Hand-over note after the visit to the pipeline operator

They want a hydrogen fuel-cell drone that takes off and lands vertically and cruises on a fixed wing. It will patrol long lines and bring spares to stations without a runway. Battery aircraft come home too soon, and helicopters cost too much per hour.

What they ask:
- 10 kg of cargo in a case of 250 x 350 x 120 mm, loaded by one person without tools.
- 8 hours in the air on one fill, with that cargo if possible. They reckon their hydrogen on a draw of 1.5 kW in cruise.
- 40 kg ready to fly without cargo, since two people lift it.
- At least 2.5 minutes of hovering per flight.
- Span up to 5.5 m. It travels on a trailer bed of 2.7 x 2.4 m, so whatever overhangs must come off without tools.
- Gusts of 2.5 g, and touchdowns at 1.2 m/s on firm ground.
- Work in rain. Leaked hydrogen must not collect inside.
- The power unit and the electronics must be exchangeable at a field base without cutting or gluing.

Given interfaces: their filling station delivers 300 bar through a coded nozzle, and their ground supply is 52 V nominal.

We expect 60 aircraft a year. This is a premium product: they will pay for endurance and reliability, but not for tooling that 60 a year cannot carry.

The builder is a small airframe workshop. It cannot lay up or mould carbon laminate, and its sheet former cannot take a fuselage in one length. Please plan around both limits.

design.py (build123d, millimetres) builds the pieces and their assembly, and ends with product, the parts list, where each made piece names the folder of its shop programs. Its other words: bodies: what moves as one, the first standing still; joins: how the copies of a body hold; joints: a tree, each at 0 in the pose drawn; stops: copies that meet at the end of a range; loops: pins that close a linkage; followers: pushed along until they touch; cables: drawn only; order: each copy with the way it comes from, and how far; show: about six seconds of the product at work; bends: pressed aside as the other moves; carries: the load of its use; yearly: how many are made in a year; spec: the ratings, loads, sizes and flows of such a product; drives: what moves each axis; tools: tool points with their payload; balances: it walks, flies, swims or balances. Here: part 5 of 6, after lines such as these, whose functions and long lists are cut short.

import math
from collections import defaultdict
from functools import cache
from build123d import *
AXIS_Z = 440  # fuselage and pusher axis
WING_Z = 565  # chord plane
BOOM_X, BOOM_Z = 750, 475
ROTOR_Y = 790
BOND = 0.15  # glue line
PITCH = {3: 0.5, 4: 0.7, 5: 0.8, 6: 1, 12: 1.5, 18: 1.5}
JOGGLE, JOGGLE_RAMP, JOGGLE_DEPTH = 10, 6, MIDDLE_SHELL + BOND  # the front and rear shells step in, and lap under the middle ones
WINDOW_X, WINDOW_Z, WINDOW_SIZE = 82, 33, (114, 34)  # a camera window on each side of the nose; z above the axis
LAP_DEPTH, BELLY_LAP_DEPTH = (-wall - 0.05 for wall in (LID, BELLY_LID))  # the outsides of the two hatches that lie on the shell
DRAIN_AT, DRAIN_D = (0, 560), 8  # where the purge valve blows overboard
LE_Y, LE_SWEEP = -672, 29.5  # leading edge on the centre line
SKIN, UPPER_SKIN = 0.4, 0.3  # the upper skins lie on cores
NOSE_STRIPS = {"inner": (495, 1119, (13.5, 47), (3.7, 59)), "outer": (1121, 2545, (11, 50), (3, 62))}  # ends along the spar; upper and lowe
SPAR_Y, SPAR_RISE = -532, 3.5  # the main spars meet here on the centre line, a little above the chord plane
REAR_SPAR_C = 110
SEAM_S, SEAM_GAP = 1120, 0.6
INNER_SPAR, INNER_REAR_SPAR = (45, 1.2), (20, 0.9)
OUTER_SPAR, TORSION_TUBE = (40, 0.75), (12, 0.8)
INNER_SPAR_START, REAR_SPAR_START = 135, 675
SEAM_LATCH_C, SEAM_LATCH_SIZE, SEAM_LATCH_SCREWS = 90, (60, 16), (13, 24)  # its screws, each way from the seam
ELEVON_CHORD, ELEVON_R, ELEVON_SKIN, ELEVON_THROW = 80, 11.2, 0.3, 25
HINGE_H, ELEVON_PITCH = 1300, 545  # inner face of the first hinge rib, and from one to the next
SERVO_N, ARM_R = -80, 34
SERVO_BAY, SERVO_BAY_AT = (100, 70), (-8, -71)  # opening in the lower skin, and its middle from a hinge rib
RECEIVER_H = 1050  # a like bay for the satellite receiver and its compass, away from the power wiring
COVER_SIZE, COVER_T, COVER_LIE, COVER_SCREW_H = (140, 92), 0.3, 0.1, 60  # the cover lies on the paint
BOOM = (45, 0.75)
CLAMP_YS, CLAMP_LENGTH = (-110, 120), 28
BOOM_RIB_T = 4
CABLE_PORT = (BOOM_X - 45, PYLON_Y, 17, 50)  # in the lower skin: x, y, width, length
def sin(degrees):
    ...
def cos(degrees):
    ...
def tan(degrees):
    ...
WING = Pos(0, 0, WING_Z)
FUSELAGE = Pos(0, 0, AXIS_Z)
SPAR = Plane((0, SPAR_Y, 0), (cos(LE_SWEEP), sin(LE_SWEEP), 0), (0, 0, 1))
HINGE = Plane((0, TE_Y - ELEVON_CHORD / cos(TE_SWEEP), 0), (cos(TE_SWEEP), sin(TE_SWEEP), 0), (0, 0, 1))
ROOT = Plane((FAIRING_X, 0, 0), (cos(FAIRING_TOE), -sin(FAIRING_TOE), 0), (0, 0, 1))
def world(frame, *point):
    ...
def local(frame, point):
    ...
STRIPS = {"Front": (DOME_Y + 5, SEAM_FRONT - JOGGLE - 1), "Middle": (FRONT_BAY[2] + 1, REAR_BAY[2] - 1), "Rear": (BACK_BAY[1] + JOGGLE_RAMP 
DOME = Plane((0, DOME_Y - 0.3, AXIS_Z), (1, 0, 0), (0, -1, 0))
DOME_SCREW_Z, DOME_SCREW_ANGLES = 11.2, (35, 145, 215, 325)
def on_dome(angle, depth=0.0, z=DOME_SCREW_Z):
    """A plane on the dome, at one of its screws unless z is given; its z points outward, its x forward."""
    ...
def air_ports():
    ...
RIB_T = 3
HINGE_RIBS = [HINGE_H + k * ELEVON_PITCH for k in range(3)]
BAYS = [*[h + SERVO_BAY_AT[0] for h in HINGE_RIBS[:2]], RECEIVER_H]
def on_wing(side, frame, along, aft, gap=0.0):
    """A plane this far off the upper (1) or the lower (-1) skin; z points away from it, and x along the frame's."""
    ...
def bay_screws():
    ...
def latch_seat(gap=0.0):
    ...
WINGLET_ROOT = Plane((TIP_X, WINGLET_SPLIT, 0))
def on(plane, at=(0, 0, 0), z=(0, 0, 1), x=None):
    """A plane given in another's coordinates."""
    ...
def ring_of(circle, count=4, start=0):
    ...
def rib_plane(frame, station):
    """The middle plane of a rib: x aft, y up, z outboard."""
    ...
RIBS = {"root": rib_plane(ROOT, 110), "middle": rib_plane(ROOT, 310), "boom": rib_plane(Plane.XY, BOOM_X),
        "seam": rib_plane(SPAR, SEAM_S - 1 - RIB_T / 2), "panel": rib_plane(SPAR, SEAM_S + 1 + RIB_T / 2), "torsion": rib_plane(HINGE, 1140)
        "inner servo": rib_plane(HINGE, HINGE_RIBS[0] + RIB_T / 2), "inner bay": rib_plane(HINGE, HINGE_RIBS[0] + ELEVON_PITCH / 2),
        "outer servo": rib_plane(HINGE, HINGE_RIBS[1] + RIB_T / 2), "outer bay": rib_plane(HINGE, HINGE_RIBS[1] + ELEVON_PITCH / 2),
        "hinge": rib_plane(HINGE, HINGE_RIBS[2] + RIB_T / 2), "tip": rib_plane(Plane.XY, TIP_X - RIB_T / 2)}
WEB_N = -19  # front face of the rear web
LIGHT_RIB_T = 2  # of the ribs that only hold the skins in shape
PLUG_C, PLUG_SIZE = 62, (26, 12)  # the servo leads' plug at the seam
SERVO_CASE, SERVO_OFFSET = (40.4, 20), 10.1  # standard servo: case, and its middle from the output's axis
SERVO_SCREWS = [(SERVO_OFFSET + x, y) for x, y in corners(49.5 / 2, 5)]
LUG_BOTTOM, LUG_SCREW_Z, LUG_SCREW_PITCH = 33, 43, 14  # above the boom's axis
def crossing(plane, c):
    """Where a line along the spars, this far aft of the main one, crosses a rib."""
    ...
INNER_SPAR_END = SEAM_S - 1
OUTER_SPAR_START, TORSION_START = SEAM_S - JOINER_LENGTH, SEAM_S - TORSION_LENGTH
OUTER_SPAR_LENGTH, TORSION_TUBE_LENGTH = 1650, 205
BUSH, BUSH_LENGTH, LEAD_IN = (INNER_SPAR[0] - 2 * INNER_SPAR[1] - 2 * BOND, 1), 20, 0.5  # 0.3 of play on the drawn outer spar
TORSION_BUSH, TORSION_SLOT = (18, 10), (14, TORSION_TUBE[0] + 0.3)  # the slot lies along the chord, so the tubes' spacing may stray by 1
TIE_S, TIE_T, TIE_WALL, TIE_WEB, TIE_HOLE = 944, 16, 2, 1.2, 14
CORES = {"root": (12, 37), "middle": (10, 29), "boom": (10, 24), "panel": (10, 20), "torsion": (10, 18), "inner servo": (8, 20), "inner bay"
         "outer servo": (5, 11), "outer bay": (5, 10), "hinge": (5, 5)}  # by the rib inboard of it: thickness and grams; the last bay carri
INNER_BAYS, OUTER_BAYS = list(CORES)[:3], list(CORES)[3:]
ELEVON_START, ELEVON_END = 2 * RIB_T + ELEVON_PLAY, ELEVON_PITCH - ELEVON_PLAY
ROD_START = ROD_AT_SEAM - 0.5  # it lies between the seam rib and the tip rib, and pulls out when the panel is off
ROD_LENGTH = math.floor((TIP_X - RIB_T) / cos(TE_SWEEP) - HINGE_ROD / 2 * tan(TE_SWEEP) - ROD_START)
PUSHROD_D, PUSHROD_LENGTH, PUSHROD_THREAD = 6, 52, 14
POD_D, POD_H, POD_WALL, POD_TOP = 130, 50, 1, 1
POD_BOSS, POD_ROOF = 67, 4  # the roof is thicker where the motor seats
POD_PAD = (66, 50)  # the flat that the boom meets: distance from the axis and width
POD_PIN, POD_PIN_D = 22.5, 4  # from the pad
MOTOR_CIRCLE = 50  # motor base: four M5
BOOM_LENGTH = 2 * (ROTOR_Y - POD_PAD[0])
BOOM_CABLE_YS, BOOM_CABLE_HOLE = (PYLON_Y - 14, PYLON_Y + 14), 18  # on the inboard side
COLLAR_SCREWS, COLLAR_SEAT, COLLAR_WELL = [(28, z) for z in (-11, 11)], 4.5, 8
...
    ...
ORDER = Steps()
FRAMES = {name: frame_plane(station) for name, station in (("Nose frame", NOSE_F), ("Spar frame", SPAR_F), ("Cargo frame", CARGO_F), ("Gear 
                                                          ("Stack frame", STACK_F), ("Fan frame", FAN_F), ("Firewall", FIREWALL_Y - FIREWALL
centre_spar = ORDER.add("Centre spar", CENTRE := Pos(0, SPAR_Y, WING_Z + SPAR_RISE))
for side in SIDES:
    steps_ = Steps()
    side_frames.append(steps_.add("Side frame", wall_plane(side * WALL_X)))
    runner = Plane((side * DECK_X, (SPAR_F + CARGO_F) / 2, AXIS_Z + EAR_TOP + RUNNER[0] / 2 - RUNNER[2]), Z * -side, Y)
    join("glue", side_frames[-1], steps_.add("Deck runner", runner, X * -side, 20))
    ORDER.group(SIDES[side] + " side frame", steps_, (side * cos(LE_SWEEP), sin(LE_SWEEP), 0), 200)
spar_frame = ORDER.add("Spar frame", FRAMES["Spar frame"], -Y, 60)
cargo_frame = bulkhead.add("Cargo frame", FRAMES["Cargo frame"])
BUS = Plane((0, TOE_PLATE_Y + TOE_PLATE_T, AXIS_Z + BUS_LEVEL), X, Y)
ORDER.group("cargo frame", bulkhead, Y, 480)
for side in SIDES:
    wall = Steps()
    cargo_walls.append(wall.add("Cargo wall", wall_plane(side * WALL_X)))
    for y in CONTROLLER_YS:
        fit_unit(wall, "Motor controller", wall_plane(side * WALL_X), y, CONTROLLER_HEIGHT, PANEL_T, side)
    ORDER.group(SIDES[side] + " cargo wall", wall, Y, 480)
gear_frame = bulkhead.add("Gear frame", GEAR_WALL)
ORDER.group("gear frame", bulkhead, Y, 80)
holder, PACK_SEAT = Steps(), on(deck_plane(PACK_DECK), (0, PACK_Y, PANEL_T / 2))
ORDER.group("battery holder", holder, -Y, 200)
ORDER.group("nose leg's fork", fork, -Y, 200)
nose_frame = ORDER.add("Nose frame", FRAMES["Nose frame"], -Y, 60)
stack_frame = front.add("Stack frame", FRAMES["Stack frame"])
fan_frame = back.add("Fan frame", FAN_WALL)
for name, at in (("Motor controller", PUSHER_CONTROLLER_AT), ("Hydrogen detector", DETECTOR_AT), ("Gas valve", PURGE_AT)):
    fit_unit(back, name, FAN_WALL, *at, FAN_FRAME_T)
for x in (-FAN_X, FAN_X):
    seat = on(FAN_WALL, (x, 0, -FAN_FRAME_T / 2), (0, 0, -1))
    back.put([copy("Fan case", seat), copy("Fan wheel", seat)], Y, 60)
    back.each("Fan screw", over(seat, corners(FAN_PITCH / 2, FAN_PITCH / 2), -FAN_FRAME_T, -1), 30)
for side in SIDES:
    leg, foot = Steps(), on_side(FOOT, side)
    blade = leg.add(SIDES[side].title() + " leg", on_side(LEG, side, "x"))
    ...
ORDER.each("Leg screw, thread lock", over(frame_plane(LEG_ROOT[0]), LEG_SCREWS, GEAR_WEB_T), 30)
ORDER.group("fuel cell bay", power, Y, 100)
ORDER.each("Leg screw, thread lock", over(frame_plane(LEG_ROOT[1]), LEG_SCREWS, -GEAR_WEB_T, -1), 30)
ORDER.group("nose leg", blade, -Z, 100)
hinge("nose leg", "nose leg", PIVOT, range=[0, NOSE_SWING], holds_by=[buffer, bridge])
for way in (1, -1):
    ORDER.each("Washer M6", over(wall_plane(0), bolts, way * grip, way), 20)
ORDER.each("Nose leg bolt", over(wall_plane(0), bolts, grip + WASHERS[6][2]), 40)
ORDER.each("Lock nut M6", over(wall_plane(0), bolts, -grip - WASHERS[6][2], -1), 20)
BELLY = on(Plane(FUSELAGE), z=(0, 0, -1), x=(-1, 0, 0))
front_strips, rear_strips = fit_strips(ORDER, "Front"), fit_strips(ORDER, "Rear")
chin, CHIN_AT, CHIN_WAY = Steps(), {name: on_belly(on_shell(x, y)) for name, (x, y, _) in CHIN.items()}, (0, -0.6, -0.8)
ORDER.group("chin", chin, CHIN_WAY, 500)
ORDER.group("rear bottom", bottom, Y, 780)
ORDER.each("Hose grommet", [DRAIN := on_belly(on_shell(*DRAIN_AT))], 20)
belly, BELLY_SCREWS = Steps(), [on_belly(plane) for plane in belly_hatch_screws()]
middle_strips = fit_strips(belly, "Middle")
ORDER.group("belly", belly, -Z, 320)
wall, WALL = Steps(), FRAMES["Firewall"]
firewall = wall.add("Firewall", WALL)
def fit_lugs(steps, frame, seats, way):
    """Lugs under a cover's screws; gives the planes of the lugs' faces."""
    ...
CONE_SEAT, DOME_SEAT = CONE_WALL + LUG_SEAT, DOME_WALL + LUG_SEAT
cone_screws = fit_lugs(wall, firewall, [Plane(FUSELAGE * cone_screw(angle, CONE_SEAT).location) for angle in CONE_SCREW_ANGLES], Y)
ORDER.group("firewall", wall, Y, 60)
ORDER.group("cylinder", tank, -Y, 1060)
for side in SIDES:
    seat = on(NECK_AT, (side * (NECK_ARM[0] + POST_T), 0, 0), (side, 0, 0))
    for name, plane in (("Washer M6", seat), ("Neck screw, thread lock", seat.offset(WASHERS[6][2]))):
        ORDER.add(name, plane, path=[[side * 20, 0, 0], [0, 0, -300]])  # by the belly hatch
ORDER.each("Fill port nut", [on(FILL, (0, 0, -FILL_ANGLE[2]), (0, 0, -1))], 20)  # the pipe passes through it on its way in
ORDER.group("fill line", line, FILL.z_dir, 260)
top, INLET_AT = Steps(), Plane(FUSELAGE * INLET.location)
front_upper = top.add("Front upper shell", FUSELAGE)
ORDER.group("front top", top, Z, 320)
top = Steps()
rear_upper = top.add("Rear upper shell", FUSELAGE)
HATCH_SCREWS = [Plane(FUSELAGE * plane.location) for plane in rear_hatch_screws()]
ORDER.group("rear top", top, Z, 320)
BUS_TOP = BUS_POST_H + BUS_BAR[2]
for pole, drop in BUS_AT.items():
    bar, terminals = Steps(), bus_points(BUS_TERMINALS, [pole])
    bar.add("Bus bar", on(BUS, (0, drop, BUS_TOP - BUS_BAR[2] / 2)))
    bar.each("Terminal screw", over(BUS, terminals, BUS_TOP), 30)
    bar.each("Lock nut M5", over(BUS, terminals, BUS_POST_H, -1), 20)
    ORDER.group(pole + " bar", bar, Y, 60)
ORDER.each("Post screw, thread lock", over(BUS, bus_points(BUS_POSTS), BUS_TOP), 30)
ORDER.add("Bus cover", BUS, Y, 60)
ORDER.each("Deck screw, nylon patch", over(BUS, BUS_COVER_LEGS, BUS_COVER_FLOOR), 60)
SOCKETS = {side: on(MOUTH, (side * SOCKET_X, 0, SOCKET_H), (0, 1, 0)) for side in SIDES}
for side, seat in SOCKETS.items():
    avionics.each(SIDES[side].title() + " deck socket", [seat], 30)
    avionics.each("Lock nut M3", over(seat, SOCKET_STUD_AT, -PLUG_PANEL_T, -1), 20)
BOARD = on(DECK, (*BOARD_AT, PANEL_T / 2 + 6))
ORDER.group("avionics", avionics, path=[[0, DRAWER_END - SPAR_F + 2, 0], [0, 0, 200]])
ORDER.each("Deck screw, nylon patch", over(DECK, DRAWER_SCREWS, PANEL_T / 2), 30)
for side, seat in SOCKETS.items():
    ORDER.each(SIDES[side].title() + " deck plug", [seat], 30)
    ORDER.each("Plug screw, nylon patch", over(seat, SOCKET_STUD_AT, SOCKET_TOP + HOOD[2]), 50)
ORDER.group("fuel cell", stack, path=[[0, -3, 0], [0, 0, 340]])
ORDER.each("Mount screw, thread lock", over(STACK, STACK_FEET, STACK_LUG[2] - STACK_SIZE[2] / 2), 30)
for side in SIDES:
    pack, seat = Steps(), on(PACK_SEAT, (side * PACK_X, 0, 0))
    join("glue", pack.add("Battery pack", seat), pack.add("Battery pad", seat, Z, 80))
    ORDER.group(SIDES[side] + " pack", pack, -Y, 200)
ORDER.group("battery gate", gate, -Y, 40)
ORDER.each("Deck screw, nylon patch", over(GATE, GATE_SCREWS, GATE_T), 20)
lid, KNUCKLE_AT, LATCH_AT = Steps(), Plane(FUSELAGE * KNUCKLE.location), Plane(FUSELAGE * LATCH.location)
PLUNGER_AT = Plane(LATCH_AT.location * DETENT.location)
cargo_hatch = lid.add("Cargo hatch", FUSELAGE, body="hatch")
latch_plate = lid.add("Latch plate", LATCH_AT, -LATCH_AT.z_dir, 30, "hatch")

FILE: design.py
arches = [lid.add(name, frame_plane(y), -Z, 130, "hatch") for name, y in zip(("Front arch", "Rear arch"), ARCH_FS)]
VENT_AT = Plane(FUSELAGE * HATCH_VENT_AT.location)
vent_hood = lid.add("Vent hood", VENT_AT, VENT_AT.z_dir, 30, "hatch")
join("glue", cargo_hatch, latch_plate, vent_hood, *arches)
lid.each("Latch ring", [LATCH_AT.offset(HANDLE_Z / 2)], 20, "latch")
lid.each("Latch handle", [LATCH_AT], 30, "latch")
cam = lid.add("Latch cam", LATCH_AT, -LATCH_AT.z_dir, 30, "latch")

lid.each("Tapping screw", [on(LATCH_AT, (0, 0, CAM_Z - CAM_T), (0, 0, -1))], 30, "latch")
plunger, ball = lid.put([copy("Plunger body", PLUNGER_AT, "hatch"), copy("Plunger ball", PLUNGER_AT, "detent")], -PLUNGER_AT.z_dir, 20)
join("glue", latch_plate, plunger)
ORDER.group("cargo hatch", lid, path=[[0, HATCH_SLIDE, 0.2], [0, 0, SHELL_CORE + 1], [0, JOGGLE, 0], [0, 0, 150]])
top = Steps()
middle_upper = top.add("Middle upper shell", FUSELAGE)
fit_cores(top, middle_upper, FUSELAGE, -Z)
ORDER.group("middle top", top, Z, 320)
join("glue", front_upper, nose_frame, spar_frame, cargo_frame, *front_strips)
join("glue", rear_upper, gear_frame, stack_frame, fan_frame, firewall, *rear_strips)
join("glue", middle_upper, front_upper, rear_upper, *middle_strips)


# ---- Wings, booms and lift drives
def fit_elevon(steps, later, name, k, handed):
    """The servo and the elevon outboard of hinge rib k."""
    axis = rib_plane(HINGE, HINGE_RIBS[k])
    servo = on(axis, (SERVO_N, 0, -SERVO_EAR))
    outboard = handed(axis).z_dir
    case, output = copy("Servo case", handed(servo)), copy("Servo output", handed(servo, "x"), name + " servo")
    steps.put([case, output], -outboard, 60)
    steps.each("Servo screw", [handed(plane) for plane in over(servo, SERVO_SCREWS, 0, -1)], 45)
    steps.each("Lock nut M3", [handed(plane) for plane in over(servo, SERVO_SCREWS, SERVO_EAR + RIB_T)], 25)
    steps.add("Servo arm", handed(servo, "x"), outboard, 20, name + " servo")
    steps.each("Unit screw, thread lock", [handed(servo.offset(SERVO_ARM_Z + SERVO_ARM_T))], 20, name + " servo")

    flap, middle, aft = Steps(), axis.offset((ELEVON_START + ELEVON_END) / 2), handed(axis).x_dir
    lower = flap.add("Elevon lower skin", handed(on(middle, z=(0, 0, -1)), "z"), body=name)
    ribs = [flap.add("Elevon rib", handed(axis.offset(h), "z"), aft + Z, 30, name) for h in (ELEVON_START + RIB_T / 2, ELEVON_PITCH / 2, ELEVON_END - RIB_T / 2)]
    upper = flap.add("Elevon skin", handed(middle, "z"), Z - aft, 40, name)
    horn = flap.add("Elevon horn", handed(axis.offset(ELEVON_START - RIB_T / 2), "z"), -outboard, 20, name)
    join("glue", lower, upper, *ribs)
    join("glue", upper, *ribs)
    join("glue", horn, ribs[0])

    link, pins = Steps(), [on(axis, (n, -ARM_R, ELEVON_START + BALL_WIDTH / 2)) for n in (SERVO_N, 0)]
    link.add("Pushrod", handed(on(pins[0], (-SERVO_N / 2, 0, 0), (1, 0, 0))), body=name + " rod")
    for pin, way, body in zip(pins, (1, -1), (name + " servo", name)):
        end = handed(on(pin, x=(way, 0, 0)))
        eye = Steps()
        eye.put([copy("Rod end", end, name + " rod"), copy("Rod end ball", end, body)])
        eye.add("Jam nut", on(end, ((-SERVO_N - PUSHROD_LENGTH) / 2, 0, 0), (-1, 0, 0)), end.x_dir, 20, name + " rod")
        link.group(body + " rod end", eye, -end.x_dir, 20)
    later.group(name + " rod", link, -Z, 30)
    later.each("Arm screw, thread lock", [handed(on(pins[0], (0, 0, -BALL_WIDTH / 2), (0, 0, -1)))], 20, name + " servo")
    later.each("Horn screw", [handed(pins[1].offset(BALL_WIDTH / 2))], 20, name)
    later.each("Lock nut M3", [handed(on(pins[1], (0, 0, -BALL_WIDTH / 2 - RIB_T), (0, 0, -1)))], 20, name)

    throw = [-ELEVON_THROW, ELEVON_THROW]
    hinge(name + " servo", name + " servo", handed(servo, "z"), range=throw)
    hinge(name + " rod", name + " rod", handed(pins[0], "z"), name + " servo")
    hinge(name, name, handed(axis, "z"))
    LOOPS.append({"between": [name + " rod", name], "at": xyz(handed(pins[1]).origin), "axis": xyz(outboard)})
    DRIVES.append({"joint": name + " servo", "by": [case, output], "rated": 1.1, "peak": 3.2, "speed": 400})
    return flap


def spar_plane(s, c=0):
    return Plane(world(SPAR, s, c, SPAR_RISE), Z, SPAR.x_dir)


def fit_wing(side):
    def handed(plane, flip="y"):
        return on_side(Plane(WING * plane.location), side, flip)

    def rib(steps, name, way, travel):
        return steps.add(name.capitalize() + " rib", handed(RIBS[name], "z"), outboard * way, travel)

    def upper_skin(steps, panel, frame, way):
        """Lowered on the ribs with its cores, its nose strip and the block for the seam latch."""
        top, strip = Steps(), on(rib_plane(SPAR, sum(NOSE_STRIPS[panel][:2]) / 2), (local(SPAR, (0, LE_Y, 0)).Y, 0, 0))
        skin_ = top.add(f"{hand} {panel} upper skin", handed(frame, "x"))
        cores = [top.add(f"{hand} {bay} core", handed(Plane.XY, "x"), -Z, 80) for bay in (INNER_BAYS if panel == "inner" else OUTER_BAYS)]
        strips = [top.add(panel.title() + " nose strip", handed(strip, "z"), -Z, 40)]
        if panel == "inner":
            strips.append(top.add(hand + " root nose", handed(ROOT, "x"), -Z, 60))
        block = top.add("Latch block", handed(on(latch_seat(-UPPER_SKIN - BOND), z=(0, 0, -1), x=(way, 0, 0))), -Z, 60)
        steps.group(f"{SIDES[side]} {panel} upper skin", top, Z, 120)
        join("glue", skin_, block, *strips, *cores)
        join("glue", spar, *cores)
        return skin_, strips, block

    hand, outboard = SIDES[side].title(), handed(spar_plane(0)).z_dir
    inner = Steps()
    spar = inner.add("Inner spar", handed(spar_plane(INNER_SPAR_START)))
    join("glue", spar, *[inner.add("Joiner bush", handed(spar_plane(s)), outboard, 260) for s in (OUTER_SPAR_START + 5, INNER_SPAR_END - BUSH_LENGTH)])
    ribs = [rib(inner, name, 1, 850) for name in ("root", "middle", "boom")]
    tie = inner.add("Spar tie", seat := handed(on(rib_plane(SPAR, TIE_S), (0, SPAR_RISE, 0))), outboard, 250)
    inner.each("Tie grommet", [on(seat, (PLUG_C, 0, 0.12 - TIE_T / 2), (0, 0, -1))], 20)
    ribs.append(rib(inner, "seam", 1, 60))
    rear_spar = inner.add("Rear spar", handed(spar_plane(REAR_SPAR_START, REAR_SPAR_C)), outboard, 950)
    join("glue", rear_spar, tie, *ribs[1:], inner.add("Torsion bush", handed(spar_plane(INNER_SPAR_END - TORSION_BUSH[1], REAR_SPAR_C)), outboard, 30))
    join("glue", ribs[-1], inner.add("Seam socket", handed(on(RIBS["seam"], (PLUG_C, SPAR_RISE, 0)), "x"), -outboard, 20))
    upper, strips, block = upper_skin(inner, "inner", ROOT, -1)
    lower = inner.add(f"{hand} inner lower skin", handed(ROOT, "x"), -Z, 120)
    join("glue", lower, *ribs, *strips, inner.add("Cable pylon", handed(pylon_plane()), -Z, 40))
    join("glue", spar, tie, *ribs)
    join("glue", ribs[-1], block)
    ORDER.group(SIDES[side] + " inner wing", inner, outboard, 700)
    join("glue", centre_spar, spar)
    join("glue", upper, *ribs, lower, front_upper, middle_upper)

    outer, later = Steps(), Steps()
    spar = outer.add("Outer spar", handed(spar_plane(OUTER_SPAR_START)))
    ribs = [rib(outer, name, -1, 450) for name in ("torsion", "panel")]
    torsion_tube = outer.add("Torsion tube", handed(spar_plane(TORSION_START, REAR_SPAR_C)), -outboard, 450)
    join("glue", torsion_tube, *ribs)
    join("glue", ribs[-1], outer.add("Seam plug", handed(on(RIBS["panel"], (PLUG_C, SPAR_RISE, 0), (0, 0, -1), (-1, 0, 0)), "x"), outboard, 20))
    ribs += [rib(outer, name, 1, 1200) for name in ("inner servo", "inner bay", "outer servo", "outer bay", "hinge")]
    join("glue", spar, *ribs)
    flaps = {name: fit_elevon(outer, later, name, k, handed) for k, where in enumerate(("inner", "outer")) for name in [f"{SIDES[side]} {where} elevon"]}
    aft, webs = handed(rib_plane(HINGE, 0)).x_dir, []
    for k, (name, flap) in enumerate(flaps.items()):
        webs.append(outer.add(("Rear web", "Outer rear web")[k], handed(Plane(world(HINGE, HINGE_RIBS[k], WEB_N + LIGHT_RIB_T / 2), HINGE.x_dir, -HINGE.y_dir), "z"), aft, 120))
        join("glue", webs[-1], *ribs[2 + 2 * k:5 + 2 * k])
        outer.group(name, flap, aft, 120)
    rod = handed(rib_plane(HINGE, ROD_START))
    outer.add("Hinge rod", rod, -rod.z_dir, ROD_LENGTH + 20)
    upper, strips, block = upper_skin(outer, "outer", SPAR, 1)
    join("glue", ribs[1], block)
    bottom, screws = Steps(), [handed(plane) for plane in bay_screws()]
    lower = bottom.add(f"{hand} outer lower skin", handed(SPAR, "x"))
    fit_nut_plates(bottom, lower, screws, SKIN + BOND)
    outer.group(SIDES[side] + " lower skin", bottom, -Z - aft * 0.25, 80)
    covers, receiver = [on_wing(-1, HINGE, h, SERVO_BAY_AT[1], COVER_LIE + COVER_T / 2) for h in BAYS], Steps()
    for plane in covers[:2]:
        outer.add("Servo cover", handed(plane, "z"), -Z, 50)
    receiver.add("Receiver cover", handed(covers[2]))
    fit_unit(receiver, "Satellite receiver", handed(covers[2]), 0, 0, COVER_T, -1, "Receiver screw, thread lock")
    outer.group(SIDES[side] + " receiver", receiver, -Z, 50)
    for plane in screws:
        outer.each("Cover screw, nylon patch", [plane.offset(COVER_LIE + COVER_T)], 20)
    ribs.append(outer.add("Tip rib", handed(RIBS["tip"], "z"), outboard, 60))
    join("glue", upper, *ribs, *webs, lower)
    join("glue", lower, *ribs, *webs, *strips)
    tips = [outer.add(f"{hand} winglet {half}", handed(WINGLET_ROOT, "x"), X * side, 60) for half in ("front", "rear")]
    join("glue", ribs[-1], *tips)
    join("glue", *tips)
    seat = handed(latch_seat(COVER_LIE))
    outer.add("Latch keeper", seat, seat.z_dir, 20)
    outer.each("Seam latch screw", over(seat, [(s, 0) for s in SEAM_LATCH_SCREWS], KEEPER_T), 20)
    outer.extend(later)
    ORDER.group(SIDES[side] + " outer wing", outer, outboard, 300)
    ORDER.add("Seam latch", seat, path=[xyz(seat.x_dir * 1.1), xyz(seat.z_dir * 20)])
    ORDER.each("Seam latch screw", over(seat, [(-s, 0) for s in SEAM_LATCH_SCREWS], KEEPER_T), 20)


MOTOR_SCREWS = ring_of(MOTOR_CIRCLE, start=45)
ROTORS = {("front", 1): (-1, -26), ("rear", 1): (1, -26), ("front", -1): (1, 24), ("rear", -1): (-1, 24)}  # hand, and the blades' angle from x
PROPELLERS = Steps()


def fit_boom(side):
    def at(y):
        return Plane((side * BOOM_X, y, BOOM_Z), X * side, Y * -side)

    for y in CLAMP_YS:
        ORDER.add("Boom saddle", at(y), -Z, 60)
        ORDER.each("Saddle screw, thread lock", [on(at(y), (-BOOM_RIB_T / 2, LUG_SCREW_Z, way * LUG_SCREW_PITCH / 2), (-1, 0, 0)) for way in (-1, 1)], 40)
    arm = Steps()
    boom = arm.add("Boom", Plane((side * BOOM_X, -BOOM_LENGTH / 2, BOOM_Z), Z * side, Y))
    arm.put([copy("Boom grommet", Plane((side * BOOM_X, y, BOOM_Z), X * -side, Y)) for y in BOOM_CABLE_YS], X * -side, 20)
    for end, way in (("front", -1), ("rear", 1)):
        name, (hand, angle) = f"{end} {SIDES[side]} rotor", ROTORS[end, side]
        pod_plane = Plane((side * BOOM_X, way * ROTOR_Y, BOOM_Z), Y * -way, Z)
        collar_plane = Plane(world(pod_plane, POD_PAD[0] + POD_PIN, 0), X * -side, Y * side)
        collar = arm.add("Boom collar", collar_plane, Y * way, 60)
        drive = Steps()
        pod = drive.add("Pod", pod_plane)
        seat = on(pod_plane, (0, 0, POD_H / 2 - POD_ROOF), (0, 0, -1))
        hub = Plane(seat.origin, (cos(angle), sin(angle), 0), -Z)
        stator, rotor = motor_copies("Lift motor", seat, hub, name)
        drive.put([*stator, rotor], -Z, 60)
        drive.each("Lift motor screw, thread lock", over(pod_plane, MOTOR_SCREWS, POD_H / 2), 30)
        arm.group(name + " drive", drive, Y * way, 60)
        join("press", pod, *arm.each("Pod pin", [on(collar_plane, (0, -25, 0), (0, 1, 0))], 60))
        arm.each("Clamp screw, thread lock", [on(collar_plane, (x, COLLAR_SEAT, z), (0, 1, 0)) for x, z in COLLAR_SCREWS], 40)
        join("clamp", collar, boom)

        PROPELLERS.add(("Right" if hand > 0 else "Left") + "-hand propeller", hub.offset(MOTOR_LENGTH), -Z, 40, name)
        PROPELLERS.add("Propeller washer", hub.offset(MOTOR_LENGTH + HUB_H + WASHER_T / 2), -Z, 20, name)
        PROPELLERS.each("Propeller screw, thread lock", over(hub, ring_of(HUB_CIRCLE), MOTOR_LENGTH + HUB_H + WASHER_T), 50, name)
        hinge(name, name, hub if hand > 0 else on(hub, z=(0, 0, -1)))
        DRIVES.append({"joint": name, "by": [stator[0], rotor], "rated": 6.1, "peak": 10, "speed": 6 * 4400})  # hover at 60 kg asks 5.6 N m at 3500 rpm
    ORDER.group(SIDES[side] + " boom", arm, -Z, 80)
    for y in CLAMP_YS:
        ORDER.each("Boom screw, nylon patch", [on(at(y), (CLAMP_WIDTH / 2, LOCK_RISE, 0), (1, 0, 0))], 30)
        name = ORDER.add("Boom cap", cap_plane := on(at(y), x=(-1, 0, 0)), -Z, 40)
        ORDER.each("Clamp screw, thread lock", [on(cap_plane, (x, CAP_FLANGE, z), (0, 1, 0)) for x, z in CLAMP_SCREWS], 50)
        join("clamp", name, boom)


for side in SIDES:
    fit_wing(side)
    fit_boom(side)

# ---- Covers
ORDER.add("Rear hatch", FUSELAGE, Z, 120)
ORDER.add("Belly hatch", BELLY, -Z, 60)
for planes, seat in ((HATCH_SCREWS, -LAP_DEPTH), (BELLY_SCREWS, 0.1 - BELLY_LAP_DEPTH)):  # the belly hatch comes off its tool a little thicker
    for plane in planes:
        ORDER.each("Cover screw, nylon patch", [plane.offset(seat)], 20)

join("glue", cargo_hatch, hatch_leaf := ORDER.add("Hatch hinge leaf", KNUCKLE_AT, KNUCKLE_AT.z_dir, 30, "hatch"))
join("glue", fixed_leaf := ORDER.add("Fixed hinge leaf", KNUCKLE_AT, KNUCKLE_AT.z_dir, 30), middle_upper, rear_upper)
join("press", fixed_leaf, *ORDER.each("Hinge pin", [on(KNUCKLE_AT, (-LEAF_SIZE[0] / 2, 0, 0), (1, 0, 0))], 60))
hinge("hatch", "hatch", on(KNUCKLE_AT, z=(-1, 0, 0)), range=[0, HATCH_OPEN], after={"latch": LATCH_TURN}, holds_by="hand")
hinge("latch", "latch", LATCH_AT, "hatch", range=[0, LATCH_TURN], holds_by=[ball, cam])
JOINTS.append({"name": "detent", "type": "slide", "on": "hatch", "moves": "detent", "at": xyz(PLUNGER_AT.origin), "axis": xyz(-PLUNGER_AT.z_dir), "range": [0, PLUNGER_STROKE - 0.1]})

dome_screws = fit_lugs(ORDER, nose_frame, [Plane(DOME.location * on_dome(angle, DOME_SEAT).location) for angle in DOME_SCREW_ANGLES], -Y)
nose, eye = Steps(), Steps()
dome = nose.add("Nose dome", DOME)
PITOT, *STATICS = (Plane(DOME.location * plane.location) for plane in air_ports())
join("glue", dome, nose.add("Camera window", DOME, Y, 240), nose.add("Pitot nipple", PITOT, Y, 240), *[nose.add("Static nipple", plane, -plane.z_dir, 30) for plane in STATICS])
join("glue", dome, eye.add("Camera plate", CAMERA := DOME.offset(CAMERA_Z + FRAME_T / 2)))
fit_unit(eye, "Stereo camera", CAMERA, 0, WINDOW_Z, FRAME_T)
fit_unit(eye, "Air data sensor", CAMERA, *AIR_DATA_AT, FRAME_T, -1)
nose.group("camera", eye, Y, 200)
ORDER.group("nose", nose, -Y, 150)

# ---- Pusher drive; its controller reads the encoder, and parks the blades level before a landing
pusher, motor, seat = Steps(), Steps(), on(WALL, (0, 0, -FIREWALL_T / 2 - MOTOR_PLATE_T), (0, 0, -1))
PUSHER_HUB = on(seat, x=(cos(25), -sin(25), 0))
pusher.add("Motor plate", MOTOR_PLATE := seat.offset(-MOTOR_PLATE_T / 2))
fit_unit(pusher, "Pusher encoder", MOTOR_PLATE, 0, 0, MOTOR_PLATE_T, -1)
stator, rotor = motor_copies("Pusher motor", seat, on(PUSHER_HUB, x=(cos(45), sin(45), 0)), "pusher")
motor.put([*stator, rotor])
join("glue", rotor, motor.add("Encoder magnet", seat.offset(MAGNET_Z), -Y, 20, "pusher"))
pusher.group("pusher motor", motor, Y, 40)
pusher.each("Pusher motor screw, thread lock", over(seat, MOTOR_SCREWS, -MOTOR_PLATE_T, -1), 30)
ORDER.group("pusher drive", pusher, Y, 60)
ORDER.each("Motor plate screw, thread lock", over(seat, ring_of(MOTOR_PLATE_CIRCLE), 0), 90)
hinge("pusher", "pusher", seat)
DRIVES.append({"joint": "pusher", "by": [stator[0], rotor], "rated": 5.5, "peak": 9, "speed": 6 * 3400})  # cruise asks 4.1 N m at 2900 rpm

ORDER.add("Hub extension", EXTENSION := PUSHER_HUB.offset(MOTOR_LENGTH), Y, 30, "pusher")
ORDER.each("Extension screw, thread lock", over(EXTENSION, ring_of(HUB_CIRCLE, start=45), EXTENSION_FLOOR), 90, "pusher")
ORDER.add("Tail cone", FUSELAGE, Y, 240)
for heads, seat in ((dome_screws, DOME_SEAT), (cone_screws, CONE_SEAT)):
    for head in heads:
        ORDER.each("Cover screw, nylon patch", [head.offset(seat)], 20)

ORDER.add("Pusher propeller", EXTENSION.offset(EXTENSION_LENGTH), Y, 40, "pusher")
ORDER.add("Spinner", EXTENSION.offset(EXTENSION_LENGTH + HUB_H), Y, 20, "pusher")
ORDER.each("Propeller screw, thread lock", over(EXTENSION, ring_of(HUB_CIRCLE), EXTENSION_LENGTH + HUB_H + SPINNER_FLOOR), 70, "pusher")
ORDER.extend(PROPELLERS)


# ================================================================ Product

ASA, PLY, PHENOLIC = "ASA", "plywood", "phenolic laminate"
AL_6061, AL_7075, AL_5052 = "aluminium 6061-T6", "aluminium 7075-T6", "aluminium 5052-H32"
HANDS = ("Left", "Right")
MADE = [  # material, finish and pieces
    (ASA, "white paint", ["Front upper shell", "Front lower shell", "Middle upper shell", "Belly shell", "Rear upper shell", "Rear lower shell", "Belly hatch", "Tail cone", "Cable pylon",
                          *[f"{hand} {panel} {face} skin" for hand in HANDS for panel in ("inner", "outer") for face in ("upper", "lower")]]),
    ("resin", "white paint", [f"{hand} winglet {half}" for hand in HANDS for half in ("front", "rear")]),
    ("resin", "#58585a paint", ["Air inlet"]),
    ("resin", "white plastic", [hand + " root nose" for hand in HANDS]),
    (ASA, "#dcdcde paint", ["Cargo hatch", "Rear hatch"]),
    (ASA, "white plastic", ["Fixed hinge leaf", "Hatch hinge leaf", *[bay + " joining strip" for bay in STRIPS], *[panel.title() + " nose strip" for panel in NOSE_STRIPS]]),
    (ASA, "#58585a plastic", ["Latch handle", "Latch cam", "Latch plate", "Vent hood"]),
    (ASA, "black plastic", ["Cover lug", "Fan shroud", "Foot", "Bus cover", "Rain tray", "Nose shoe"]),
    (ASA, "black paint", ["Leg nose", "Leg tail"]),
    ("PC", "black paint", ["Nose dome"]),
    ("PC", "clear", ["Camera window"]),
    (PLY, "birch", [*FRAMES, "Side frame", "Cargo wall", "Cargo floor", "Battery deck", "Avionics deck", "Front arch", "Rear arch", "Camera plate", "Rear web", "Outer rear web", "Latch block",
                    "Neck post", "Fill port doubler", *[name.capitalize() + " rib" for name in RIBS if name != "boom"]]),
    (PHENOLIC, "white plastic", ["Elevon rib", "Elevon horn"]),
    (PLY, "black paint", ["Nose leg"]),
    (AL_7075, "aluminium", ["Hinge rod", "Gear web", "Nose leg cheek", "Nose leg bridge", "Nose leg yoke"]),
    ("rubber NBR", "black rubber", ["Nose leg buffer"]),
    (AL_7075, "anodised aluminium", ["Torsion tube", "Boom rib"]),
    (AL_7075, "black paint", ["Left leg", "Right leg", "Leg cover"]),
    (AL_6061, "aluminium", ["Boom collar", "Boom saddle", "Boom cap", "Pushrod", "Motor plate", "Spinner", "Neck collar", "Fill port bracket"]),
    (AL_6061, "anodised aluminium", ["Centre spar", "Spar lever", "Spar tie", "Joiner bush", "Torsion bush"]),
    (AL_6061, "dark grey anodised aluminium", ["Pod", "Hub extension", "Propeller washer"]),
    ("aluminium 6063-T6", "aluminium", ["Deck runner"]),
    (AL_5052, "white paint", ["Elevon skin", "Elevon lower skin", "Servo cover", "Receiver cover"]),
    (AL_5052, "aluminium", ["Power tray", "Battery holder", "Battery gate", "Plug panel"]),
    (AL_5052, "anodised aluminium", ["Toe plate"]),
    ("stainless steel 316", "stainless steel", ["Fill pipe", "Vent pipe"]),
    ("copper", "tin", ["Bus bar"]),
    ("FR4", "green", ["Power board"])]

SCREWS = {"Receiver screw, thread lock": ("ISO7380", 3, 6), "Unit screw, thread lock": ("ISO7380", 3, 8),
          "Board screw": ("ISO4762", 3, 16), "Plug screw, nylon patch": ("ISO4762", 3, 35), "Servo screw": ("ISO4762", 3, 10), "Arm screw, thread lock": ("ISO4762", 3, 10),
          "Horn screw": ("ISO4762", 3, 14), "Mount screw, thread lock": ("ISO4762", 4, 8), "Post screw, thread lock": ("ISO7380", 4, 8), "Button screw M4 x 10": ("ISO7380", 4, 10),
          "Cover screw, nylon patch": ("ISO7380", 4, 8), "Deck screw, nylon patch": ("ISO7380", 4, 10), "Clamp screw, thread lock": ("ISO4762", 4, 14),
          "Extension screw, thread lock": ("ISO4762", 4, 16), "Motor plate screw, thread lock": ("ISO4762", 4, 16),
          "Boom screw, nylon patch": ("ISO4762", 4, 20), "Foot screw, nylon patch": ("ISO4762", 4, 20),
          "Propeller screw, thread lock": ("ISO4762", 4, 30), "Terminal screw": ("ISO7380", 5, 12),
          "Lift motor screw, thread lock": ("ISO7380", 5, 12), "Saddle screw, thread lock": ("ISO4762", 5, 12), "Pusher motor screw, thread lock": ("ISO7380", 5, 12),
          "Collar screw, nylon patch": ("ISO4762", 4, 20), "Bracket screw": ("ISO7380", 5, 25), "Neck screw, thread lock": ("ISO4762", 6, 16),
          "Leg screw, thread lock": ("ISO4762", 6, 14), "Nose leg bolt": ("ISO7380", 6, 30),
          "Fan screw": ("TAPPING", 4.8, 9.5), "Tapping screw": ("TAPPING", 2.9, 13), "Seam latch screw": ("TAPPING", 2.9, 9.5)}


def thread(d, start, end, male=False):
    return {"male": male, "d": d, "pitch": PITCH[d], "from": xyz(start), "to": xyz(end)}


def bought(name, material, finish, grams, *threads, **words):
    return {"bought": name, "material": material, "finish": finish, "grams": grams, **({"threads": list(threads)} if threads else {}), **words}


def unit(name, sold_as, finish, grams):
    return {name: bought(sold_as, "aluminium", finish, grams, *[thread(3, (x, y, 0), (x, y, 7)) for x, y in unit_holes(name)])}


def carbon_tube(size, length, lay_up, cuts=""):
    d, wall = size
    return bought(f"roll-wrapped carbon tube {d} x {wall}, high modulus, {lay_up}, cut to {length:g}{cuts}", "carbon fibre", "black paint",
                  round(math.pi * (d - wall) * wall * length * CARBON_DENSITY))


def foam_core(thickness, grams):
    return bought(f"rigid PMI foam core sheet {thickness}, 32 kg/m3, scored, cut to size", "PMI foam", "white plastic", grams)


def outrunner(name, sold_as, stator, winding, rotor):
    return {name + " stator": bought(sold_as, "electrical steel", "blackened steel", stator, *[thread(5, (x, y, 0), (x, y, 10)) for x, y in MOTOR_SCREWS]),
            name + " winding": bought(sold_as, "copper", "copper", winding),
            name + " bearing": bought(sold_as, "bearing steel", "steel", 21),
            name + " rotor": bought(sold_as, "aluminium", "black anodised aluminium", rotor,
                                    *[thread(4, (x, y, MOTOR_LENGTH), (x, y, MOTOR_LENGTH - 11.5)) for x, y in ring_of(HUB_CIRCLE)])}


CARBON_DENSITY = 0.0016  # grams a mm3
SPAR_LAY_UP, BOOM_LAY_UP = "E 100 GPa, G 30 GPa", "E 70 GPa, G 26 GPa"
SERVO = "hobby servo standard 65 g, digital, 270 deg, 3.2 N m, 12 V, with magnetic encoder"
ROD_END = "miniature ball link M3 for control rods"
FAN = "stack cooling fan 120 mm, 12 V 30 W, with speed input"
ARMING_SWITCH = "arming switch: panel socket with loop plug, 2 poles"
BALL_PLUNGER = "ball plunger 5 x 6, smooth body, with its spring, 4 to 6 N"
DRAW_LATCH = "low draw latch with keeper, over-centre with safety catch, 400 N"
DECK_PLUGS = {"Left": "36W4, 32 contacts of 7.5 A and 4 of 20 A", "Right": "47W1, 46 contacts of 7.5 A and 1 coaxial"}
GROMMETS = {"Hose grommet": (DRAIN_D, 6, 0.3), "Tie grommet": (TIE_HOLE, TIE_HOLE - 4, 0.7), "Boom grommet": (BOOM_CABLE_HOLE, BOOM_CABLE_HOLE - 4, 0.9),
            "Fill port grommet": (PIPE_HOLES[0][2], FILL_PORT[0], 1), "Vent pipe grommet": (PIPE_HOLES[1][2], VENT_PIPE[0], 0.6)}  # hole, bore and grams
BOUGHT = {
    **{name: {"bought": f"{kind} {'M' * (kind != 'TAPPING')}{d}x{length}", "finish": "stainless steel"} for name, (kind, d, length) in SCREWS.items()},
    **{f"Lock nut M{d}": {"bought": f"ISO10511 M{d}"} for d in NUTS}, **{f"Washer M{d}": {"bought": f"ISO7089 M{d}"} for d in WASHERS},
    "Jam nut": {"bought": "ISO4035 M3"}, "Fill port nut": {"bought": "ISO4035 M12x1.5", "finish": "stainless steel"}, "Insert": {"bought": "INSERT M4x6"}, "Latch ring": {"bought": "ORING 12x2"},
    "Pod pin": bought("slotted spring pin ISO 8752 4 x 50", "stainless steel", "stainless steel", 3),
    "Hinge pin": bought("slotted spring pin ISO 8752 3 x 50", "stainless steel", "stainless steel", 1.7),
    "Spar pin": bought("slotted spring pin ISO 8752 4 x 50", "stainless steel", "stainless steel", 3),
    "Seam latch": bought(DRAW_LATCH, "aluminium", "white paint", 8), "Latch keeper": bought(DRAW_LATCH, "aluminium", "white paint", 1.5),
    "Plunger body": bought(BALL_PLUNGER, "stainless steel", "stainless steel", 0.6), "Plunger ball": bought(BALL_PLUNGER, "stainless steel", "chrome", 0.1),
    "Nose leg bush": bought("sintered bronze bush ISO 2795 8 x 12 x 12", "sintered bronze", "bronze", 5),
    "Nose leg spacer": bought("stainless round spacer M6 x 13, plain, outside 8", "stainless steel 304", "stainless steel", 2),
    "Nut plate": bought("adhesive-bonded nut plate M4", "stainless steel 304", "stainless steel", 2, thread(4, (0, 0, 0), (0, 0, -6))),
    "Board spacer": bought("aluminium round spacer M3 x 6, plain, outside 6", "aluminium", "aluminium", 0.3),
    "Bus post": bought("insulating stand-off M4, 14 x 18", "PBT-GF30", "red plastic", 5, thread(4, (0, 0, 0), (0, 0, 7)), thread(4, (0, 0, BUS_POST_H), (0, 0, BUS_POST_H - 7))),
    "Rail sleeve": bought("rubber hose 16 x 2, cut to 40", "rubber EPDM", "black rubber", 5),
    "Tank strap": bought("webbing strap 25 mm with cam buckle", "polyester webbing", "black fabric", 40, flexible=True),
    "Rubber mount": bought("rubber buffer mount 15 x 15 M4, stud and tapped hole", "rubber", "black rubber", 7,
                           thread(4, (0, 0, 0), (0, 0, 5)), thread(4, (0, 0, BUFFER_H), (0, 0, BUFFER_H + 8), True)),
    **outrunner("Lift motor", "brushless outrunner motor 10020, 100 KV, 52 V, 5 kW peak, with Hall sensors", 322, 178, 300),
    **outrunner("Pusher motor", "brushless outrunner motor 8426, 90 KV, 52 V, 3.5 kW peak, with Hall sensors", 300, 170, 260),
    "Encoder magnet": bought("disc magnet 6 x 3, magnetised across", "neodymium", "nickel", 0.6),
    "Right-hand propeller": bought("carbon propeller 32.5 x 11, clockwise", "carbon fibre", "#2c2c2e plastic", 150),
    "Left-hand propeller": bought("carbon propeller 32.5 x 11, counter-clockwise", "carbon fibre", "#2c2c2e plastic", 150),
    "Pusher propeller": bought("carbon pusher propeller 32.5 x 22", "carbon fibre", "#2c2c2e plastic", 150),
    "Servo case": bought(SERVO, "PA6-GF30", "black plastic", 64),
    "Servo output": bought(SERVO, "steel", "steel", 1, thread(3, (0, 0, SERVO_ARM_Z), (0, 0, SERVO_ARM_Z - 6))),
    "Servo arm": bought("aluminium servo arm, 25-tooth spline, 34 mm", "aluminium", "red anodised aluminium", 4, thread(3, (0, -ARM_R, SERVO_ARM_Z), (0, -ARM_R, SERVO_ARM_Z + SERVO_ARM_T))),
    "Rod end": bought(ROD_END, "zinc steel", "zinc steel", 3, thread(3, (27, 0, 0), (12, 0, 0), True)),
    "Rod end ball": bought(ROD_END, "bearing steel", "chrome", 1.5),
    "Seam socket": bought("blind-mate socket, 10 poles, 5 A, keyed", "PBT-GF30", "black plastic", 6),
    "Seam plug": bought("blind-mate plug, 10 poles, 5 A, keyed", "PBT-GF30", "black plastic", 6),
    **{hand + " deck socket": bought(f"D-sub socket {kind}, with screw locks M3", "zinc steel", "zinc steel", 25,
                                     *[thread(3, (x, 0, first), (x, 0, last), not first) for x, _ in SOCKET_STUD_AT for first, last in ((0, -7), (SOCKET_TOP, SOCKET_FLANGE[2]))])
       for hand, kind in DECK_PLUGS.items()},
    **{hand + " deck plug": bought(f"D-sub plug {kind}, in a hood with side entry and cable clamp", "ABS", "dark grey plastic", 40) for hand, kind in DECK_PLUGS.items()},
    "Hydrogen cylinder": bought("carbon-wrapped hydrogen cylinder, type IV, 35 L, 300 bar, neck M18 x 1.5", "carbon fibre", "#303032 plastic", 13300,
                                thread(18, (0, 0, TANK_LENGTH + NECK[1]), (0, 0, TANK_LENGTH + NECK[1] - 20))),
    "Regulator": bought("hydrogen regulator 300 to 0.9 bar with normally closed cylinder valve 12 V 3 W, relief device, transducer and quick coupling", "aluminium", "aluminium", 470,
                        thread(18, (0, 0, 0), (0, 0, -16), True)),
    "Fill port": bought("hydrogen filling receptacle, coded for 300 bar nozzles only, bulkhead M12 x 1.5, with check valve and dust cap, for 6 mm tube",
                        "stainless steel 316", "stainless steel", 45, thread(FILL_SHANK[0], (0, 0, 0), (0, 0, -FILL_SHANK[1]), True)),
    "Fuel cell": bought("air-cooled PEM fuel cell module 2.4 kW with controller and charging converter, 57.4 V, current limited", "graphite", "dark grey paint", 4100),
    "Fan case": bought(FAN, "PBT-GF30", "black plastic", 196), "Fan wheel": bought(FAN, "PBT-GF30", "dark grey plastic", 124),
    "Battery pack": bought("lithium polymer battery 7S 25.9 V 8.8 Ah 228 Wh, 40 C, with protection, balancer and thermistor", "lithium polymer", "#2a4a8a plastic", 1600),
    "Inner spar": carbon_tube(INNER_SPAR, INNER_SPAR_END - INNER_SPAR_START, SPAR_LAY_UP, ", chamfered and notched"),
    "Rear spar": carbon_tube(INNER_REAR_SPAR, INNER_SPAR_END - REAR_SPAR_START, SPAR_LAY_UP),
    "Outer spar": carbon_tube(OUTER_SPAR, OUTER_SPAR_LENGTH, SPAR_LAY_UP),
    "Tank rail": carbon_tube(RAIL, RAIL_LENGTH, SPAR_LAY_UP),
    "Boom": carbon_tube(BOOM, BOOM_LENGTH, BOOM_LAY_UP, " and drilled"),
    **{f"{hand} {bay} core": foam_core(*core) for hand in HANDS for bay, core in CORES.items()},
    **{name + " core": foam_core(core_thickness(skin_, bay), grams) for name, (skin_, bay, _, grams) in SHELL_CORES.items()},
    "Gate pad": bought("self-adhesive foam tape 14 x 6", "foam", "black rubber", 1),
    "Battery pad": bought("self-adhesive foam sheet 1.5, cut to 114 x 197", "foam", "black rubber", 4),
    "Stack gasket": bought("self-adhesive foam tape 6 x 3", "foam", "black rubber", 2),
    **{name: bought(f"rubber grommet, hole {hole}, bore {bore_}", "rubber EPDM", "black rubber", grams) for name, (hole, bore_, grams) in GROMMETS.items()},
    **{name: bought("flush pressure port with nipple for 4 mm hose", "aluminium", "black anodised aluminium", 0.5) for name in ("Pitot nipple", "Static nipple")},
    "Antenna": bought("stub antenna 2.4 GHz with bonded foot and SMA socket", "ABS", "black plastic", 14),
    "Main switch": bought("sealed toggle switch, 2 poles, 60 V DC 10 A, with locking lever", "PA6", "black plastic", 22),
    "Rangefinder": bought("laser rangefinder 5 V, 50 m", "ABS", "black plastic", 25),
    "Arming socket": bought(ARMING_SWITCH, "PA6", "dark grey plastic", 12),
    "Arming plug": bought(ARMING_SWITCH, "PA6", "dark grey plastic", 8),
    **unit("Main fuse", "sealed fuse box 80 V with fuses of 250 A, 60 A, 10 A and 2 A", "black plastic", 125),
    **unit("Contactor", "hermetically sealed DC contactor 250 A 100 V with precharge, coil 12 V 2 W", "black plastic", 160),
    **unit("Converter", "DC converter 52 V to 12 V 25 A, redundant", "aluminium", 160),
    **unit("Avionics converter", "DC converter 52 V to 12 V 2.5 A", "aluminium", 30),
    **unit("Autopilot", "autopilot 5 V with three gyroscopes and current-limited sensor ports", "orange paint", 75),
    **unit("Air data sensor", "air data sensor 5 V, ram and static pressure, for 4 mm hose", "black plastic", 12),
    **unit("Mission computer", "mission computer 12 V 15 W", "dark grey paint", 150),
    **unit("Radio", "telemetry and video radio 12 V 8 W", "blue paint", 45),
    **unit("Satellite receiver", "GNSS receiver with compass, 5 V", "black plastic", 35),
    **unit("Motor controller", "brushless motor controller 14S 120 A", "black anodised aluminium", 200),
    **unit("Gas valve", "hydrogen solenoid valve, normally closed, 12 V 3 W, for 6 mm hose", "brass", 90),
    **unit("Hydrogen detector", "hydrogen detector 5 V", "yellow plastic", 20),
    **unit("Pusher encoder", "absolute magnetic encoder 5 V, 12 bit", "black plastic", 8),
    **unit("Stereo camera", "stereo camera 5 V", "black plastic", 90)}

CABLES = []
LEAD, PHASE, FEED, MAIN = 4, 5.5, 6.5, 11.5  # a sheathed lead of two to six cores; fine-stranded aluminium cores of 10, 16 and 50 mm2 (ISO 6722-2, thin wall, 150 C) in sealed bimetal crimps


def cable(d, finish, *corners_, beside=0):
    """Straight runs between corners, with bends of a little over three diameters: its own, or those of a thicker one beside it."""
    points = [Vector(corner) for corner in corners_]
    ways = [(b - a).normalized() for a, b in zip(points, points[1:])]
    through = [(points[0], ways[0])]
    for point, before, after in zip(points[1:], ways, ways[1:]):
        reach = 3.1 * max(d, beside) * tan(before.get_angle(after) / 2)
        through += [(point - before * reach, before), (point + after * reach, after)]
    CABLES.append({"d": d, "finish": finish + " rubber", "through": [["airframe", [round(v, 1) for v in point], xyz(way)] for point, way in [*through, (points[-1], ways[-1])]]})


def motor_loom(*corners_):
    """Three phases laid close, with the Hall sensors' lead in a groove between them."""
    points = [Vector(corner) for corner in corners_]
    ways = [(b - a).normalized() for a, b in zip(points, points[1:])]
    for d, finish, r, angle in (*[(PHASE, "black", 3.2, 120 * k) for k in range(3)], (3, "grey", 4.9, 180)):
        arm, core = Vector(0, 0, r).rotate(Axis((0, 0, 0), ways[0]), angle), []
        for point, before, after in zip(points, [ways[0], *ways], [*ways, ways[-1]]):
            mitre = arm - before * (arm.dot(after) / (1 + before.dot(after)))
            arm = mitre - after * mitre.dot(after)
            core.append(point + mitre)
        cable(d, finish, *core, beside=PHASE)


def wing_point(side, frame, *point):
    x, y, z = world(frame, *point)
    return side * x, y, z + WING_Z


def along_spar(side, x, c, z=1):
    return wing_point(side, SPAR, (x + c * sin(LE_SWEEP)) / cos(LE_SWEEP), c, z)


DECK_Z = AXIS_Z + HIGH_DECK + PANEL_T / 2
POLES_ = {"plus": "red", "minus": "black"}
UNIT_AT = {name: (x, y) for name, x, y in DECK_UNITS + NOSE_UNITS}
TERMINAL_Y = BUS.origin.Y + BUS_TOP + HEADS["ISO7380"][5][1]


def from_bus(pole, terminal, d, aft, rise, x, z):
    """From a terminal, along its bar in a lane aft of it and above it, and down through the cargo floor."""
    start = Vector(terminal, TERMINAL_Y + d / 2 - 0.6, BUS.origin.Z - BUS_AT[pole])
    y, level = start.Y + aft, start.Z + rise
    return start, *[(terminal + math.copysign(18, x), y, level)] * bool(aft or rise), (x, y, level), (x, y, z)


def from_plug(side, row, lane, x=None):
    """Out of a hood's end and over the cargo wall, with slack enough to lay the plug aside."""
    seat = SOCKETS[side].origin
    y, z = seat.Y + SOCKET_TOP + 7 + 5 * lane, seat.Z + 5 * (row - 1)
    return (seat.X + side * HOOD[0] / 2, y, z), (side * (x or 190 + 6 * row), y, z)


def trunk(side, row, lane, station):
    """On down, and fore or aft to a station."""
    *start, (x, y, z) = from_plug(side, row, lane)
    level = 516 - 5 * (lane if station < y else 4 - lane)
    return *start, (x, y, z), (x, y, level), (x, station, level)


def to_socket(side, lane):
    """The last run on the deck."""
    x, y, z = SOCKETS[side].origin + Vector(5 * lane - 22.5, -SOCKET_BACK, 0)
    return (x, y - 40, z), (x, y, z)


def riser(name, x, y, z, seat=None):
    """Up from a socket in the top of a unit on the deck."""
    x, y = UNIT_AT[name][0] + x, UNIT_AT[name][1] + y
    return (x, y, DECK_Z + (seat or UNITS[name][0][2])), (x, y, z)


def port(x, y, z):
    return riser("Autopilot", x, y, z, 12)


def header(name, z):
    """Up from a plug of the power board."""
    x, y = HEADERS[name]
    return (BOARD_AT[0] + x, BOARD_AT[1] + y, BOARD.origin.Z + BOARD_SIZE[2]), (BOARD_AT[0] + x, BOARD_AT[1] + y, z)


def nose_unit(name, x, y, z=523):
    """On a flank of the fuse box or the contactor."""
    return UNIT_AT[name][0] + x, UNIT_AT[name][1] + y, z


def from_inside(plane, depth, lead=30):
    """The last run to a fitting in the skin."""
    return plane.offset(-depth - lead).origin, plane.offset(-depth).origin


# Rails
# Battery side, 50 to 57.4 V: two 7S packs in series (352 A) and the fuel cell (42 A) meet in the fuse box. The fuel cell's converter holds 4.1 V a cell,
#   so it keeps the packs at 90 % in cruise and refills them after a take-off: 8 Ah, or 3.2 minutes of hover
#   250 A fuse, 50 mm2: packs, contactor, bus.  60 A fuse, 16 mm2: fuel cell.  10 A and 2 A fuses: each through a pole of the main switch to its converter
# Bus, on two covered copper bars: at 60 kg 190 A in hover, 225 A in transition, 350 A for seconds at 1.5 g. It feeds the five motor controllers (120 A each)
#   over 16 mm2, and they their motors over three cores of 10 mm2: 59 A in hover, 105 A peak, the pusher 29 A in cruise
# 12 V, 25 A, converter to the power board, where each branch has its fuse: four servos (3.1 A stalled) 4 A each, on their own contacts of the seam plugs;
#   two fans (2.5 A) 4 A each; mission computer and radio (2 A) 3 A; cylinder valve and purge valve (0.25 A) 1 A each. All at once: 20 A
# Flight rail, 12 V, 1 A: from the avionics converter, and from the 12 V rail over a 3 A fuse, each through a diode, so that a short on one leaves the other.
#   It feeds the contactor's coil (0.2 A, 1 A fuse) and the 5 V regulator
# 5 V, 1.5 A: autopilot, and from its current-limited ports the two receivers (through the seam plugs), rangefinder, air data sensor and both detectors
# Each controller has a signal lead from the autopilot and a lead to its motor's Hall sensors; the pusher's also one to the encoder
# The autopilot switches valves, fans and contactor through the power board. The contactor's coil current runs through the arming plug under the chin:
#   pulling it cuts the drives and leaves the controls alive. The cylinder valve closes without current
# The drawer is wired on the bench, and meets the airframe only at its two plugs. Each motor's loom has a plug in the pylon; lugs, small plugs and ties are not drawn
PACK_FRONT, PACK_Z = PACK_Y - PACK_SIZE[1] / 2, PACK_SEAT.origin.Z + 30
cable(MAIN, "red", (-37, PACK_FRONT, PACK_Z), (-37, -777, PACK_Z), (37, -777, PACK_Z), (37, PACK_FRONT, PACK_Z))
for side, (pole, finish) in zip(SIDES, POLES_.items()):
    z = BUS.origin.Z - BUS_AT[pole] + side * (BUS_BAR[1] + MAIN) / 2
    front = (side * 56, PACK_FRONT, PACK_Z), (side * 56, -779, PACK_Z), (side * 132, -779, 523)
    back = (side * 132, -545, 523), (side * 50, -400, 528), (side * 8, -290, z), (side * 8, BUS.origin.Y + BUS_TOP, z)
    for run in ([(*front, nose_unit("Main fuse", 0, -40)), (nose_unit("Main fuse", 0, 40), nose_unit("Contactor", -2, -21)), (nose_unit("Contactor", -2, 21), *back)] if side > 0 else [front + back]):
        cable(MAIN, finish, *run)
SWITCH = CHIN_AT["Main switch"]
cable(5, "red", nose_unit("Main fuse", 28, 20), (180, -668, 523), (182, -648, 340), *from_inside(on(SWITCH, (0, -6, 0)), 23.3))
cable(5, "red", *trunk(1, 0, 1, -622), (190, -622, 340), *from_inside(on(SWITCH, (0, 6, 0)), 23.3))
cable(5, "black", *from_bus("minus", 16, 5, 11, 7.5, 144, 488), *[(x, y, 488) for x, y, _ in from_plug(1, 0, 3)[1:]], *from_plug(1, 0, 3)[::-1])
cable(FEED, "red", nose_unit("Main fuse", 28, -10), (183, -698, 523), (181, -660, 480), (181, 370, 480), (60, 425, 535), (60, 491, 535))
cable(FEED, "black", *from_bus("minus", 0, FEED, 3.7, 7, 142, 472), (181, -120, 472), (181, 390, 472), (40, 440, 530), (40, 491, 530))
for k, (pole, finish) in enumerate(POLES_.items()):
    z = 472 + 8 * k
    cable(FEED, finish, *from_bus(pole, 0, FEED, 3.7, 14 * k - 7, -118 - 24 * k, z), (-181, -120, z), (-181, 420, z),
          (-160 - 8 * k, 560, 520), (-135 - 6 * k, 623, 548 + 7 * k), (-90, 623, 556 + 10 * k), (-50, 623, 556 + 10 * k))
motor_loom((50, 623, 560), (74, 623, 560), (74, 680, 560), (27.3, 930, 467.3), (27.3, 1001, 467.3))
cable(3, "grey", (50, 625, 570), (74, 625, 570), (74, 690, 570), (10, 900, 490), (0, 945, AXIS_Z), (0, 973, AXIS_Z))

for side in SIDES:
    for rear, (y, c, hole_y) in enumerate(zip(CONTROLLER_YS, (45, 79), BOOM_CABLE_YS)):
        way = 2 * rear - 1
        for k, (pole, finish) in enumerate(POLES_.items()):
            x, z = side * 174, 498 + 10 * k
            cable(FEED, finish, *from_bus(pole, side * BUS_TERMINALS[4 - rear], FEED, 7.4 * rear, 0, side * (126 + 8 * k), z), (x, y + 20 * k, z), (x, y + 20 * k, 541))
        start = from_plug(side, rear, 4, 176)
        x, _, z = start[-1]
        cable(LEAD, "grey", *start, (x, y, z), (x, y, 591))
        turn = along_spar(side, 213 + 19 * rear, c)
        motor_loom((side * 185.5, y - 35, 566), (turn[0], y - 35, 566), turn, along_spar(side, 600, c), *[(side * x, hole_y, z) for x, z in ((CABLE_PORT[0], 566), (CABLE_PORT[0], BOOM_Z), (BOOM_X, BOOM_Z))],
                   (side * 760, way * 600, 483), (side * 760, way * (ROTOR_Y - 60), 483), (side * 757, way * (ROTOR_Y - 32), 488))
    for k, finish in enumerate(("orange", "grey")):
        start, rise = from_plug(side, 2, k), SPAR_RISE + 2.2 - 4.4 * k
        x, y, _ = start[-1]
        cable(LEAD, finish, *start, (x, y, 596 - 5 * k), (x, -347, 596 - 5 * k), along_spar(side, 248, PLUG_C, rise), wing_point(side, SPAR, SEAM_S - 16, PLUG_C, rise))
    for h, c in zip(HINGE_RIBS, (PLUG_C, PLUG_C - 6)):
        lead = h - SERVO_EAR - SERVO_DOWN + 4
        cable(LEAD, "orange", wing_point(side, SPAR, SEAM_S + 16, c, SPAR_RISE), wing_point(side, HINGE, lead, crossing(rib_plane(HINGE, lead), c), 0),
              wing_point(side, HINGE, lead, SERVO_N + SERVO_OFFSET - SERVO_CASE[0] / 2, 0))
    cable(LEAD, "grey", wing_point(side, SPAR, SEAM_S + 16, PLUG_C + 6, SPAR_RISE), wing_point(side, SPAR, SEAM_S + 50, PLUG_C + 6, 0),
          wing_point(side, HINGE, RECEIVER_H, SERVO_BAY_AT[1] - 80, -9), wing_point(side, HINGE, RECEIVER_H, SERVO_BAY_AT[1] - 24, -9))

# On the deck
cable(7, "black", *riser("Converter", 22, 0, 652), *header("converter", 652)[::-1])
cable(LEAD, "black", *riser("Avionics converter", 14, 0, 640), *header("avionics", 640)[::-1])
cable(5, "red", *riser("Converter", 34, 10, 648), (142, -400, 648), *to_socket(1, 9))
cable(LEAD, "red", *riser("Avionics converter", 5, 0, 648), (22, -400, 648), *to_socket(1, 1))
cable(LEAD, "grey", *header("autopilot", 640), *port(14, -42, 640)[::-1])
cable(LEAD, "red", *header("computer", 657), *riser("Mission computer", 18, 0, 657)[::-1])
cable(LEAD, "grey", *port(-6, -30, 654), *riser("Mission computer", 25, 42, 654)[::-1])
cable(LEAD, "grey", (-110, -470, 617), (-110, -452.5, 617))
for lane, name in enumerate(("contactor", "arming", "shut-off valve", "purge valve", "left fan", "right fan", "left wing"), 2):
    cable(LEAD, "orange" if "wing" in name else "black" if "fan" in name else "red", *header(name, 640), *to_socket(1, lane))
cable(LEAD, "orange", *header("right wing", 654), (-20, -310, 654), *to_socket(-1, 9))
for side, lane in ((1, 0), (-1, 7)):
    cable(5.5, "grey", *port(side * 10, 34, 642), *to_socket(side, lane))
cable(LEAD, "grey", *riser("Mission computer", 10, 42, 654), *to_socket(-1, 2))
cable(3, "black", *riser("Radio", -10, 12, 640), *to_socket(-1, 0))

# From the left plug
cable(LEAD, "red", *trunk(1, 0, 0, UNIT_AT["Contactor"][1]), nose_unit("Contactor", 21, 0, 516))
